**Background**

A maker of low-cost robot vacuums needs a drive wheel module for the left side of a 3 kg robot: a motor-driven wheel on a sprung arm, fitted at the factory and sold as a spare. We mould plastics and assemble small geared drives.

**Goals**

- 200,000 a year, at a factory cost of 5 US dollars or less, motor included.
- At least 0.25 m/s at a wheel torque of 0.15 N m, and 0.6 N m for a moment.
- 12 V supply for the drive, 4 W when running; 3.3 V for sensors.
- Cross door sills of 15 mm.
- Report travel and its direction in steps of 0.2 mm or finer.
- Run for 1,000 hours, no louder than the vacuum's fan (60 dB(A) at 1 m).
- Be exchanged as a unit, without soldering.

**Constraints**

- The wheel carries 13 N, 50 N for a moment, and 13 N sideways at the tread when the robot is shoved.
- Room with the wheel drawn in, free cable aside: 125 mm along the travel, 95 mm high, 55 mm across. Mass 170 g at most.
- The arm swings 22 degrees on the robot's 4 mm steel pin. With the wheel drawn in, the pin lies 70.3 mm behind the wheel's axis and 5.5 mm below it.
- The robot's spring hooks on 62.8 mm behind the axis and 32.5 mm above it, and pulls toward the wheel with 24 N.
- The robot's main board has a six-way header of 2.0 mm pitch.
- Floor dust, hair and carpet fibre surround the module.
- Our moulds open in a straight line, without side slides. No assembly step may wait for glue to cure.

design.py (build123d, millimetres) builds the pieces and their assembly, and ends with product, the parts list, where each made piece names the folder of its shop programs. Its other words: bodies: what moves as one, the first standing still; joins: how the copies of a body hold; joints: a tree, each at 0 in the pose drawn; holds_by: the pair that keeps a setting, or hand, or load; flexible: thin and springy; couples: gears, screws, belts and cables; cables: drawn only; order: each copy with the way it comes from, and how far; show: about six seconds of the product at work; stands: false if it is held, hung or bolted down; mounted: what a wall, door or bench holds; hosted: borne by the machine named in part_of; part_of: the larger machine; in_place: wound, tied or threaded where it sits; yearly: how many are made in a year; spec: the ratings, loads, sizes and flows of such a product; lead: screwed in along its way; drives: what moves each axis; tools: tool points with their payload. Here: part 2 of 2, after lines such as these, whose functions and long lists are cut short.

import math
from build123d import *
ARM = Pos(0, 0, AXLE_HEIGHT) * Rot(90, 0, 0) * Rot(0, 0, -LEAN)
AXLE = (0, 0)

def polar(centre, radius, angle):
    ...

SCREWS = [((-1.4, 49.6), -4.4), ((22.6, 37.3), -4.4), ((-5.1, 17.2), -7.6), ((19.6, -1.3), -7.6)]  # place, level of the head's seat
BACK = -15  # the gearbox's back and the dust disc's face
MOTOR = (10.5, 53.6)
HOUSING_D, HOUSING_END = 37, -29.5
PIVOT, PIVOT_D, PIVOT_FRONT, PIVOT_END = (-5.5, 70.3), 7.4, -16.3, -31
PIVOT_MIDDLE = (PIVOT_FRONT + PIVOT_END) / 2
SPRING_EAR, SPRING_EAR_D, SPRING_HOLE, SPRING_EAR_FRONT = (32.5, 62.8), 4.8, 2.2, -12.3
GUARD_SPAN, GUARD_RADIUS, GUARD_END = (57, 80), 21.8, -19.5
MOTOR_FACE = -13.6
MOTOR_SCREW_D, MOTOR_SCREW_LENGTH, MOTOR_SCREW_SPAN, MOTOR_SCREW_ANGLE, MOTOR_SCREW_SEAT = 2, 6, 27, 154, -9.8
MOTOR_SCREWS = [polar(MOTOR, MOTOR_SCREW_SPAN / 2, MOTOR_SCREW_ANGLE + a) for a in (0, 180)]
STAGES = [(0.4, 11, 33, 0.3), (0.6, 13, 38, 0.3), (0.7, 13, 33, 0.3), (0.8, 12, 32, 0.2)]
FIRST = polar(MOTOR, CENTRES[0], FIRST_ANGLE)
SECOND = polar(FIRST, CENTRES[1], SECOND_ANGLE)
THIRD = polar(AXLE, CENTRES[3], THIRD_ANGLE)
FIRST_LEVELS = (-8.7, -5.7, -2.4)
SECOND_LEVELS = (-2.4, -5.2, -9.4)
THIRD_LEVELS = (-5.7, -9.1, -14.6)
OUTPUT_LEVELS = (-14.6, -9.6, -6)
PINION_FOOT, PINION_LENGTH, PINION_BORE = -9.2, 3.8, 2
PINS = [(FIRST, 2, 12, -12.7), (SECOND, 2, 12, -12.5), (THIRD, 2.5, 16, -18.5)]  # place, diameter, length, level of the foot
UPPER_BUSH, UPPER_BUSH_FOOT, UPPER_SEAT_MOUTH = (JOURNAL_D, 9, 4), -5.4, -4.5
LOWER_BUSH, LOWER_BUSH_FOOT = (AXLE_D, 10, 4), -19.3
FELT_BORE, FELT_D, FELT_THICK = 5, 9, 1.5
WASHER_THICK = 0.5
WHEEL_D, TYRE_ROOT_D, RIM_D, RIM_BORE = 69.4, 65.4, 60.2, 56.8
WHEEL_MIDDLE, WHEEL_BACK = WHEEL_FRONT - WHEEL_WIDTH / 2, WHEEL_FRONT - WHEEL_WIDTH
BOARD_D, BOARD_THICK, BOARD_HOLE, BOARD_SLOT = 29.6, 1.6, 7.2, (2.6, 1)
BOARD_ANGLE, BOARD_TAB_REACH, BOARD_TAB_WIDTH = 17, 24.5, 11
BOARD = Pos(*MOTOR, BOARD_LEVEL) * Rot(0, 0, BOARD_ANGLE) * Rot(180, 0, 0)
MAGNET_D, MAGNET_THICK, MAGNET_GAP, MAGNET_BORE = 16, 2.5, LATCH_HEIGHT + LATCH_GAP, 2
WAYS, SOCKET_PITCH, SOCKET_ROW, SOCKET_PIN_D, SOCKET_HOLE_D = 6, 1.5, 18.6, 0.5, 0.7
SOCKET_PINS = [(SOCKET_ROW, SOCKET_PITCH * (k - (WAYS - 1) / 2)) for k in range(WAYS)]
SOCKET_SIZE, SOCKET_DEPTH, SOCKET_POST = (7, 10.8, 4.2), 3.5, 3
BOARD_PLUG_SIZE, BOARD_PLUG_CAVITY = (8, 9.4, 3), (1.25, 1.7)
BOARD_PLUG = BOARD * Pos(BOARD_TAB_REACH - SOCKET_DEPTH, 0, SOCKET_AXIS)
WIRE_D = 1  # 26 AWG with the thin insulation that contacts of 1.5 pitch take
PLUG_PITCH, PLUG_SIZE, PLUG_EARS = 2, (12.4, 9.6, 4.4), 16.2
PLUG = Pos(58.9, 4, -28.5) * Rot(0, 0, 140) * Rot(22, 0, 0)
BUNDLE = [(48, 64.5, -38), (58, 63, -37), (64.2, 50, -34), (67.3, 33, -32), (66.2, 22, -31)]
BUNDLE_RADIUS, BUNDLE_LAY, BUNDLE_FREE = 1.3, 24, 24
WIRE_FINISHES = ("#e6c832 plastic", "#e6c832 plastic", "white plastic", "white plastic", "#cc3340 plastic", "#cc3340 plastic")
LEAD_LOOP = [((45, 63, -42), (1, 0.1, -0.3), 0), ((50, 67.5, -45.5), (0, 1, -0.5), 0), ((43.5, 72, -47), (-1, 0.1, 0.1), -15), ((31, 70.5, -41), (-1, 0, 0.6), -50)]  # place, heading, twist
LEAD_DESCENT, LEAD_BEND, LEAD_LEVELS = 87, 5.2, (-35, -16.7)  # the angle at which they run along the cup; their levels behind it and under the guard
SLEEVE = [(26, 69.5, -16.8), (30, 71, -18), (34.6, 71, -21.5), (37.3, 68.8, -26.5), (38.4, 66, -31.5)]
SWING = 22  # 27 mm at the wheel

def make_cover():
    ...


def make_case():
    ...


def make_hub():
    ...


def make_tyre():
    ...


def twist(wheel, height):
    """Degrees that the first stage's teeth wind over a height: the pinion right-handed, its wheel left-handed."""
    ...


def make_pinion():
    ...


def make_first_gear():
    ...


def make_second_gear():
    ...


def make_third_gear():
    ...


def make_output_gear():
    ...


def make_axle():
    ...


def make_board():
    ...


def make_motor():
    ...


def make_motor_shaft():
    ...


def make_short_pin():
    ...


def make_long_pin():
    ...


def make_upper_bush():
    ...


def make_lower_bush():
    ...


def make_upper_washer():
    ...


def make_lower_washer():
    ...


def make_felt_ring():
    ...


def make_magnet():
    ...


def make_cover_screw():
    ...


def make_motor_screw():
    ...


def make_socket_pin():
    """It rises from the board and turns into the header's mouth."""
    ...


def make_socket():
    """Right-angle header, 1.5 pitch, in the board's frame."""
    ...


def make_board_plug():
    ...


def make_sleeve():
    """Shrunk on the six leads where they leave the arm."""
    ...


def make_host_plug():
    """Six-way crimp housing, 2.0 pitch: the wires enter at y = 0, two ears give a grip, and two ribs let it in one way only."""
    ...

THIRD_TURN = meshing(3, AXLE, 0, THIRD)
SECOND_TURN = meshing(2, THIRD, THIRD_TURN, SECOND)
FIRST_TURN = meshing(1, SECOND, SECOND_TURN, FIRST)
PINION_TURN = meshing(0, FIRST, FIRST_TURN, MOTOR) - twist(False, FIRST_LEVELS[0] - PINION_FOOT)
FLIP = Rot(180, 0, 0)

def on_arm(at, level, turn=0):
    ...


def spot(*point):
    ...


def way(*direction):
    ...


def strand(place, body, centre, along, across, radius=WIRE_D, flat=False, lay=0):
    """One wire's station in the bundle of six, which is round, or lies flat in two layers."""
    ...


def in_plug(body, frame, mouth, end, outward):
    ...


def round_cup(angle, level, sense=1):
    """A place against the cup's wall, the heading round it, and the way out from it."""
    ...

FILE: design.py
def lead(place):
    """From the board's plug in a loop behind the cup, forward past the hook, under the guard, through the sleeve, and twisted to the host's plug."""
    y, length = SOCKET_PINS[WAYS - 1 - place][1], BOARD_PLUG_SIZE[0]
    stations = in_plug("arm", BOARD_PLUG, (length + 0.3, y, 0), (SOCKET_POST, y, 0), True)
    stations += [strand(place, "arm", at, along, Vector(0, 0, 1).cross(Vector(along)).rotate(Axis((0, 0, 0), along), twist)) for at, along, twist in LEAD_LOOP]
    (behind, under), turn = LEAD_LEVELS, math.degrees(LEAD_BEND / (HOUSING_D / 2 + WIRE_D))
    at, along, out = round_cup(LEAD_DESCENT - turn, behind)
    stations.append(strand(place, "arm", at, along, Vector(along).cross(out), flat=True))
    for level in (behind + LEAD_BEND, under - LEAD_BEND):
        at, _, out = round_cup(LEAD_DESCENT, level)
        stations.append(strand(place, "arm", at, (0, 0, 1), Vector(0, 0, 1).cross(out), flat=True))
    for angle in (LEAD_DESCENT - turn, GUARD_SPAN[0]):
        at, along, _ = round_cup(angle, under, -1)
        stations.append(strand(place, "arm", at, along, (0, 0, 1), flat=True))
    across, sleeve = Vector(0, 0, 1), Edge.make_spline([Vector(p) for p in SLEEVE])
    for k in range(7):
        along = sleeve.tangent_at(k / 6)
        across -= along * along.dot(across)
        stations.append(strand(place, "arm", sleeve.position_at(k / 6), along, across))
    # The span from the sleeve to the twisted length takes up the arm's swing
    bundle, lay = Edge.make_spline([Vector(p) for p in BUNDLE]), 2 * math.pi / BUNDLE_LAY
    for run in (0, *(BUNDLE_FREE + (bundle.length - BUNDLE_FREE) * k / 7 for k in range(8))):
        along = bundle.tangent_at(run / bundle.length)
        twist = math.degrees(lay * (max(run, 0.7 * BUNDLE_FREE) - bundle.length))
        across = along.cross(Vector(0, 0, -1)).rotate(Axis((0, 0, 0), along), twist)
        stations.append(strand(place, "frame" if run else "arm", bundle.position_at(run / bundle.length), along, across, BUNDLE_RADIUS, lay=lay * (BUNDLE_FREE < run < bundle.length - 1)))
    x = PLUG_PITCH * ((WAYS - 1) / 2 - place)
    return stations + in_plug("frame", PLUG, (x, -1, 0), (x, 3, 0), False)


if __name__ == "__main__":
    cover_screw, motor_screw, short_pin, socket_pin = make_cover_screw(), make_motor_screw(), make_short_pin(), make_socket_pin()
    assembly = Compound(children=[
        ARM * make_case(),  # Case-1
        ARM * make_cover(),  # Cover-1
        *[on_arm(at, seat, 30) * cover_screw for at, seat in SCREWS],  # Cover screw
        on_arm(MOTOR, MOTOR_FACE, MOTOR_SCREW_ANGLE) * make_motor(),  # Motor-1
        on_arm(MOTOR, MOTOR_FACE) * make_motor_shaft(),  # Motor shaft-1
        *[on_arm(at, MOTOR_SCREW_SEAT) * motor_screw for at in MOTOR_SCREWS],  # Motor screw
        on_arm(MOTOR, PINION_FOOT, PINION_TURN) * make_pinion(),  # Pinion-1
        *[on_arm(at, foot) * short_pin for at, _, _, foot in PINS[:2]],  # Short pin
        on_arm(THIRD, PINS[2][3]) * make_long_pin(),  # Long pin-1
        on_arm(FIRST, FIRST_LEVELS[0], FIRST_TURN) * make_first_gear(),  # First gear-1
        on_arm(SECOND, SECOND_LEVELS[0], SECOND_TURN) * FLIP * make_second_gear(),  # Second gear-1
        on_arm(THIRD, THIRD_LEVELS[0], THIRD_TURN) * FLIP * make_third_gear(),  # Third gear-1
        on_arm(AXLE, OUTPUT_LEVELS[0]) * make_output_gear(),  # Output gear-1
        ARM * make_axle(),  # Axle-1
        on_arm(AXLE, OUTPUT_LEVELS[2]) * make_upper_washer(),  # Upper thrust washer-1
        on_arm(AXLE, OUTPUT_LEVELS[0] - WASHER_THICK) * make_lower_washer(),  # Lower thrust washer-1
        on_arm(AXLE, UPPER_BUSH_FOOT) * make_upper_bush(),  # Upper bush-1
        on_arm(AXLE, LOWER_BUSH_FOOT) * make_lower_bush(),  # Lower bush-1
        on_arm(AXLE, LOWER_BUSH_FOOT - FELT_THICK) * make_felt_ring(),  # Felt ring-1
        ARM * make_hub(),  # Hub-1
        ARM * make_tyre(),  # Tyre-1
        ARM * BOARD * make_board(),  # Encoder board-1
        ARM * BOARD * Pos(0, 0, BOARD_THICK + MAGNET_GAP) * make_magnet(),  # Encoder magnet-1
        ARM * BOARD * make_socket(),  # Encoder socket-1
        *[ARM * BOARD * Pos(*at) * socket_pin for at in SOCKET_PINS],  # Socket pin
        ARM * BOARD_PLUG * make_board_plug(),  # Encoder plug-1
        ARM * make_sleeve(),  # Sleeve-1
        ARM * PLUG * make_host_plug(),  # Host plug-1
    ])

FRONT, REAR = way(0, 0, 1), way(0, 0, -1)
MOTOR_NAME = "brushed DC motor, 520 class, 33 x 22.5, two M2 holes 27 apart, double shaft with knurls, 12 V, 6300 rpm, 15 mN m and 1.1 A stalled"
SOCKET_NAME = "wire-to-board header, 6 ways, 1.5 pitch, right angle, keyed, 2 A"
SOCKET_COPIES = ["Encoder socket-1", *(f"Socket pin-{k + 1}" for k in range(WAYS))]
RATIOS = [large / small for _, small, large, _ in STAGES]
product = {
    "name": "Robot vacuum drive wheel module, left",
    "yearly": 200000,
    "part_of": "robot vacuum cleaner",
    "stands": False,
    "mounted": ["Case-1", "Host plug-1"],  # the host holds the case on its pivot pin, and the plug in its main board
    "pieces": {
        "Case": {"folder": "case", "material": "ABS", "finish": "#17181d plastic"},
        "Cover": {"folder": "cover", "material": "ABS", "finish": "#252830 plastic"},
        "Hub": {"folder": "hub", "material": "ABS", "finish": "#17181d plastic"},
        "Tyre": {"folder": "tyre", "material": "TPE", "finish": "#444a55 rubber"},
        "Pinion": {"folder": "pinion", "material": "brass C360", "finish": "brass"},
        "First gear": {"folder": "first_gear", "material": "TPE", "finish": "#ece4c8 plastic"},  # a hard polyester elastomer, 72 Shore D
        "Second gear": {"folder": "second_gear", "material": "acetal (POM)", "finish": "white plastic"},
        "Third gear": {"folder": "third_gear", "material": "acetal (POM)", "finish": "white plastic"},
        "Output gear": {"folder": "output_gear", "material": "acetal (POM)", "finish": "white plastic"},
        "Axle": {"folder": "axle", "material": "cold-heading steel C10C", "finish": "steel"},
        "Encoder board": {"folder": "encoder_board", "material": "FR4", "finish": "#17181d plastic"},
        "Motor": {"bought": MOTOR_NAME, "material": "steel", "finish": "zinc steel", "grams": 66,
                  "threads": [{"male": False, "d": MOTOR_SCREW_D, "pitch": 0.4, "from": [x, 0, 0], "to": [x, 0, -3]} for x in (MOTOR_SCREW_SPAN / 2, -MOTOR_SCREW_SPAN / 2)]},
        "Motor shaft": {"bought": MOTOR_NAME, "material": "steel", "finish": "steel", "grams": 0.9},
        "Encoder magnet": {"bought": "encoder magnet disc 16 x 2.5 with hub, bore 2, 14 poles, bonded ferrite", "material": "bonded ferrite", "finish": "#3a3436 plastic", "grams": 2},
        "Encoder socket": {"bought": SOCKET_NAME, "material": "PA6", "finish": "white plastic", "grams": 0.3},
        "Socket pin": {"bought": SOCKET_NAME, "material": "brass, tinned", "finish": "tin", "grams": 0.02},
        "Encoder plug": {"bought": "crimp plug housing, 6 ways, 1.5 pitch, keyed, 2 A", "material": "PA6", "finish": "white plastic", "grams": 0.4},
        "Sleeve": {"bought": "heat-shrink cable sleeve 4.8 / 2.4, 25 long", "material": "polyolefin", "finish": "black rubber", "flexible": True, "grams": 0.1},
        "Host plug": {"bought": "crimp plug housing, 6 ways, 2.0 pitch, keyed, 2 A", "material": "PA6", "finish": "black plastic", "grams": 0.9},
        "Short pin": {"bought": "hardened and ground pin 2 x 12, one end with a knurl of 2.2", "material": "hardened steel, 60 HRC", "finish": "ground steel", "grams": 0.3},
        "Long pin": {"bought": "hardened and ground pin 2.5 x 16, one end with a knurl of 2.7", "material": "hardened steel, 60 HRC", "finish": "ground steel", "grams": 0.6},
        "Upper bush": {"bought": "sintered bronze bush 5 x 9 x 4", "material": "sintered bronze SINT-A50, oil-soaked", "finish": "bronze", "grams": 1.1},
        "Lower bush": {"bought": "sintered bronze bush 6 x 10 x 4", "material": "sintered bronze SINT-A50, oil-soaked", "finish": "bronze", "grams": 1.3},
        "Upper thrust washer": {"bought": "nylon thrust washer 5.2 x 9 x 0.5", "material": "PA6", "finish": "white plastic", "grams": 0.03},
        "Lower thrust washer": {"bought": "nylon thrust washer 6.2 x 9.5 x 0.5", "material": "PA6", "finish": "white plastic", "grams": 0.03},
        "Felt ring": {"bought": "felt sealing ring 5 x 9 x 1.5", "material": "felt", "finish": "grey felt", "grams": 0.02},
        "Cover screw": {"bought": "TAPPING 2.6x8", "finish": "blackened steel"},
        "Motor screw": {"bought": "ISO7045 M2x6", "finish": "zinc steel"},
    },
    "bodies": {
        "frame": ["Host plug-1"],  # the one piece that stays still with the host's chassis
        "arm": ["Case-1", "Cover-1", *(f"Cover screw-{k}" for k in (1, 2, 3, 4)), "Motor-1", "Motor screw-1", "Motor screw-2", "Short pin-1", "Short pin-2", "Long pin-1",
                "Upper bush-1", "Lower bush-1", "Felt ring-1", "Encoder board-1", *SOCKET_COPIES, "Encoder plug-1", "Sleeve-1"],
        "wheel": ["Axle-1", "Output gear-1", "Upper thrust washer-1", "Lower thrust washer-1", "Hub-1", "Tyre-1"],
        "third gear": ["Third gear-1"],
        "second gear": ["Second gear-1"],
        "first gear": ["First gear-1"],
        "rotor": ["Motor shaft-1", "Pinion-1", "Encoder magnet-1"],
    },
    "joins": [
        *([copy, "Case-1", "press"] for copy in ("Short pin-1", "Short pin-2", "Long pin-1", "Lower bush-1")),
        ["Upper bush-1", "Cover-1", "press"],
        ["Output gear-1", "Axle-1", "press"],
        ["Hub-1", "Axle-1", "press"],
        ["Pinion-1", "Motor shaft-1", "press"],
        ["Encoder magnet-1", "Motor shaft-1", "press"],
        ["Encoder board-1", "Motor-1", "solder"],
        *([pin, "Encoder board-1", "solder"] for pin in SOCKET_COPIES[1:]),
        ["Encoder plug-1", "Encoder socket-1", "press"],  # a friction lock, which a hand undoes
        *([screw, "Motor-1", "glue"] for screw in ("Motor screw-1", "Motor screw-2")),  # a thread-locking patch, which a driver undoes
        ["Tyre-1", "Hub-1", "overmould"],
    ],
    "joints": [
        # The robot's weight on the wheel moves the arm, against the spring in the small ear. Pin, spring and both stops are the host's, and no part of the spare
        {"name": "suspension", "type": "hinge", "on": "frame", "moves": "arm", "at": spot(*PIVOT, PIVOT_MIDDLE), "axis": REAR, "range": [0, SWING], "hosted": True, "holds_by": "load"},
        *({"name": body, "type": "hinge", "on": "arm", "moves": body, "at": spot(*at, level), "axis": FRONT} for body, at, level in (
            ("wheel", AXLE, BACK), ("third gear", THIRD, THIRD_LEVELS[1]), ("second gear", SECOND, SECOND_LEVELS[1]), ("first gear", FIRST, FIRST_LEVELS[1]), ("rotor", MOTOR, MOTOR_FACE))),
    ],
    "couples": [
        {"follows": "third gear", "drive": "wheel", "ratio": -RATIOS[3], "between": ["Third gear-1", "Output gear-1"]},
        {"follows": "second gear", "drive": "third gear", "ratio": -RATIOS[2], "between": ["Second gear-1", "Third gear-1"]},
        {"follows": "first gear", "drive": "second gear", "ratio": -RATIOS[1], "between": ["First gear-1", "Second gear-1"]},
        {"follows": "rotor", "drive": "first gear", "ratio": -RATIOS[0], "between": ["Pinion-1", "First gear-1"]},
    ],
    # 15 mN m x 59.4 x 0.7 gives 0.62 N m stalled; at 0.15 N m the wheel makes 81 rpm, 0.29 m/s
    # A host of 3 kg asks 0.11 N m of each wheel to speed up on carpet, and 0.4 N m to climb a threshold
    "drives": [{"joint": "wheel", "by": ["Motor-1", "Motor shaft-1"], "rated": 0.15, "peak": 0.6, "speed": 485, "brake": False}],
    "tools": [{"on": "Hub-1", "at": spot(*AXLE, WHEEL_MIDDLE), "payload_kg": 1.3}],  # this wheel's share of the host
    # Rails, both from the host's main board by one harness of six 26 AWG wires, whose two plugs bear 2 A a way:
    #   12 V PWM from its H-bridge, 0.3 A running and 1.1 A stalled: red and white, to J1.1 and J1.3, and on to the motor's tabs
    #   3.3 V, 7 mA, and ground: red and white, to J1.2 and J1.4, and on to the two Hall latches
    # Hall A and B return from J1.5 and J1.6 on the two yellow wires to the host's counter, 1662 edges a turn of the wheel.
    # The host cuts the bridge on wheel drop, overcurrent or missing pulses.
    "cables": [{"d": WIRE_D, "finish": finish, "through": lead(place)} for place, finish in enumerate(WIRE_FINISHES)],
    "order": [
        {"put": ["Case-1"]},
        {"put": ["Felt ring-1"], "from": FRONT, "travel": 25},
        {"put": ["Lower bush-1"], "from": FRONT, "travel": 25},
        {"put": ["Short pin-1", "Short pin-2", "Long pin-1"], "from": FRONT, "travel": 25},
        {"group": "board", "steps": [{"put": ["Encoder board-1"]}, {"put": SOCKET_COPIES, "from": REAR, "travel": 10}]},
        {"group": "motor", "steps": [
            {"put": ["Motor-1", "Motor shaft-1"]},
            {"put": ["Pinion-1"], "from": FRONT, "travel": 10},
            {"put": ["@board"], "from": REAR, "travel": 15},
            {"put": ["Encoder magnet-1"], "from": REAR, "travel": 10}]},
        {"put": ["@motor"], "from": REAR, "travel": 35},
        {"put": ["Motor screw-1", "Motor screw-2"], "from": FRONT, "travel": 20},
        {"group": "axle", "steps": [
            {"put": ["Axle-1"]},
            {"put": ["Output gear-1"], "from": FRONT, "travel": 20},
            {"put": ["Upper thrust washer-1"], "from": FRONT, "travel": 10}]},
        {"put": ["Lower thrust washer-1"], "from": FRONT, "travel": 20},
        {"put": ["@axle"], "from": FRONT, "travel": 35},
        {"put": ["Third gear-1"], "from": FRONT, "travel": 20},
        {"put": ["First gear-1"], "from": FRONT, "travel": 15, "lead": 360 / twist(True, 1), "at": spot(*FIRST, 0)},
        {"put": ["Second gear-1"], "from": FRONT, "travel": 15},
        {"group": "cover", "steps": [{"put": ["Cover-1"]}, {"put": ["Upper bush-1"], "from": REAR, "travel": 12}]},
        {"put": ["@cover"], "from": FRONT, "travel": 20},
        {"put": [f"Cover screw-{k}" for k in (1, 2, 3, 4)], "from": FRONT, "travel": 20},
        {"group": "wheel", "steps": [{"put": ["Hub-1"]}, {"put": ["Tyre-1"], "in_place": "poured"}]},  # injected round the hub in a second mould
        {"put": ["@wheel"], "from": REAR, "travel": 30},  # an anvil backs the axle through the cover's hole
        {"put": ["Encoder plug-1"], "from": way(*polar(AXLE, 1, BOARD_ANGLE), 0), "travel": 12},
        # Sleeve and plugs come on the finished harness, whose leads are pressed under the guard from behind
        {"put": ["Sleeve-1"], "in_place": "threaded"},
        {"put": ["Host plug-1"], "from": way(1, 0, 0), "travel": 20},
    ],
    "show": [
        {"move": {"wheel": 360}, "seconds": 2, "steady": True},
        {"move": {"wheel": 540, "suspension": SWING}, "seconds": 1.2},
        {"move": {"wheel": 720, "suspension": 0}, "seconds": 1.2},
        {"move": {"wheel": 360}, "seconds": 2},
    ],
    "spec": {
        "grams": 150,
        "volts": 12,
        "watts": 4,
        "loads": [
            {"joint": "wheel", "newton_metres": 0.6},
            {"on": "Tyre-1", "newtons": 50, "way": way(1, 0, 0), "at": spot(-WHEEL_D / 2, 0, WHEEL_MIDDLE)},
            {"on": "Tyre-1", "newtons": 13, "way": FRONT, "at": spot(-WHEEL_D / 2, 0, WHEEL_MIDDLE)},  # the tyre's grip when the host is shoved sideways
            {"on": "Case-1", "newtons": 24, "way": way(0, -1, 0), "at": spot(*SPRING_EAR, BACK)},  # the host's spring, for 13 N on the wheel
        ],
    },
}
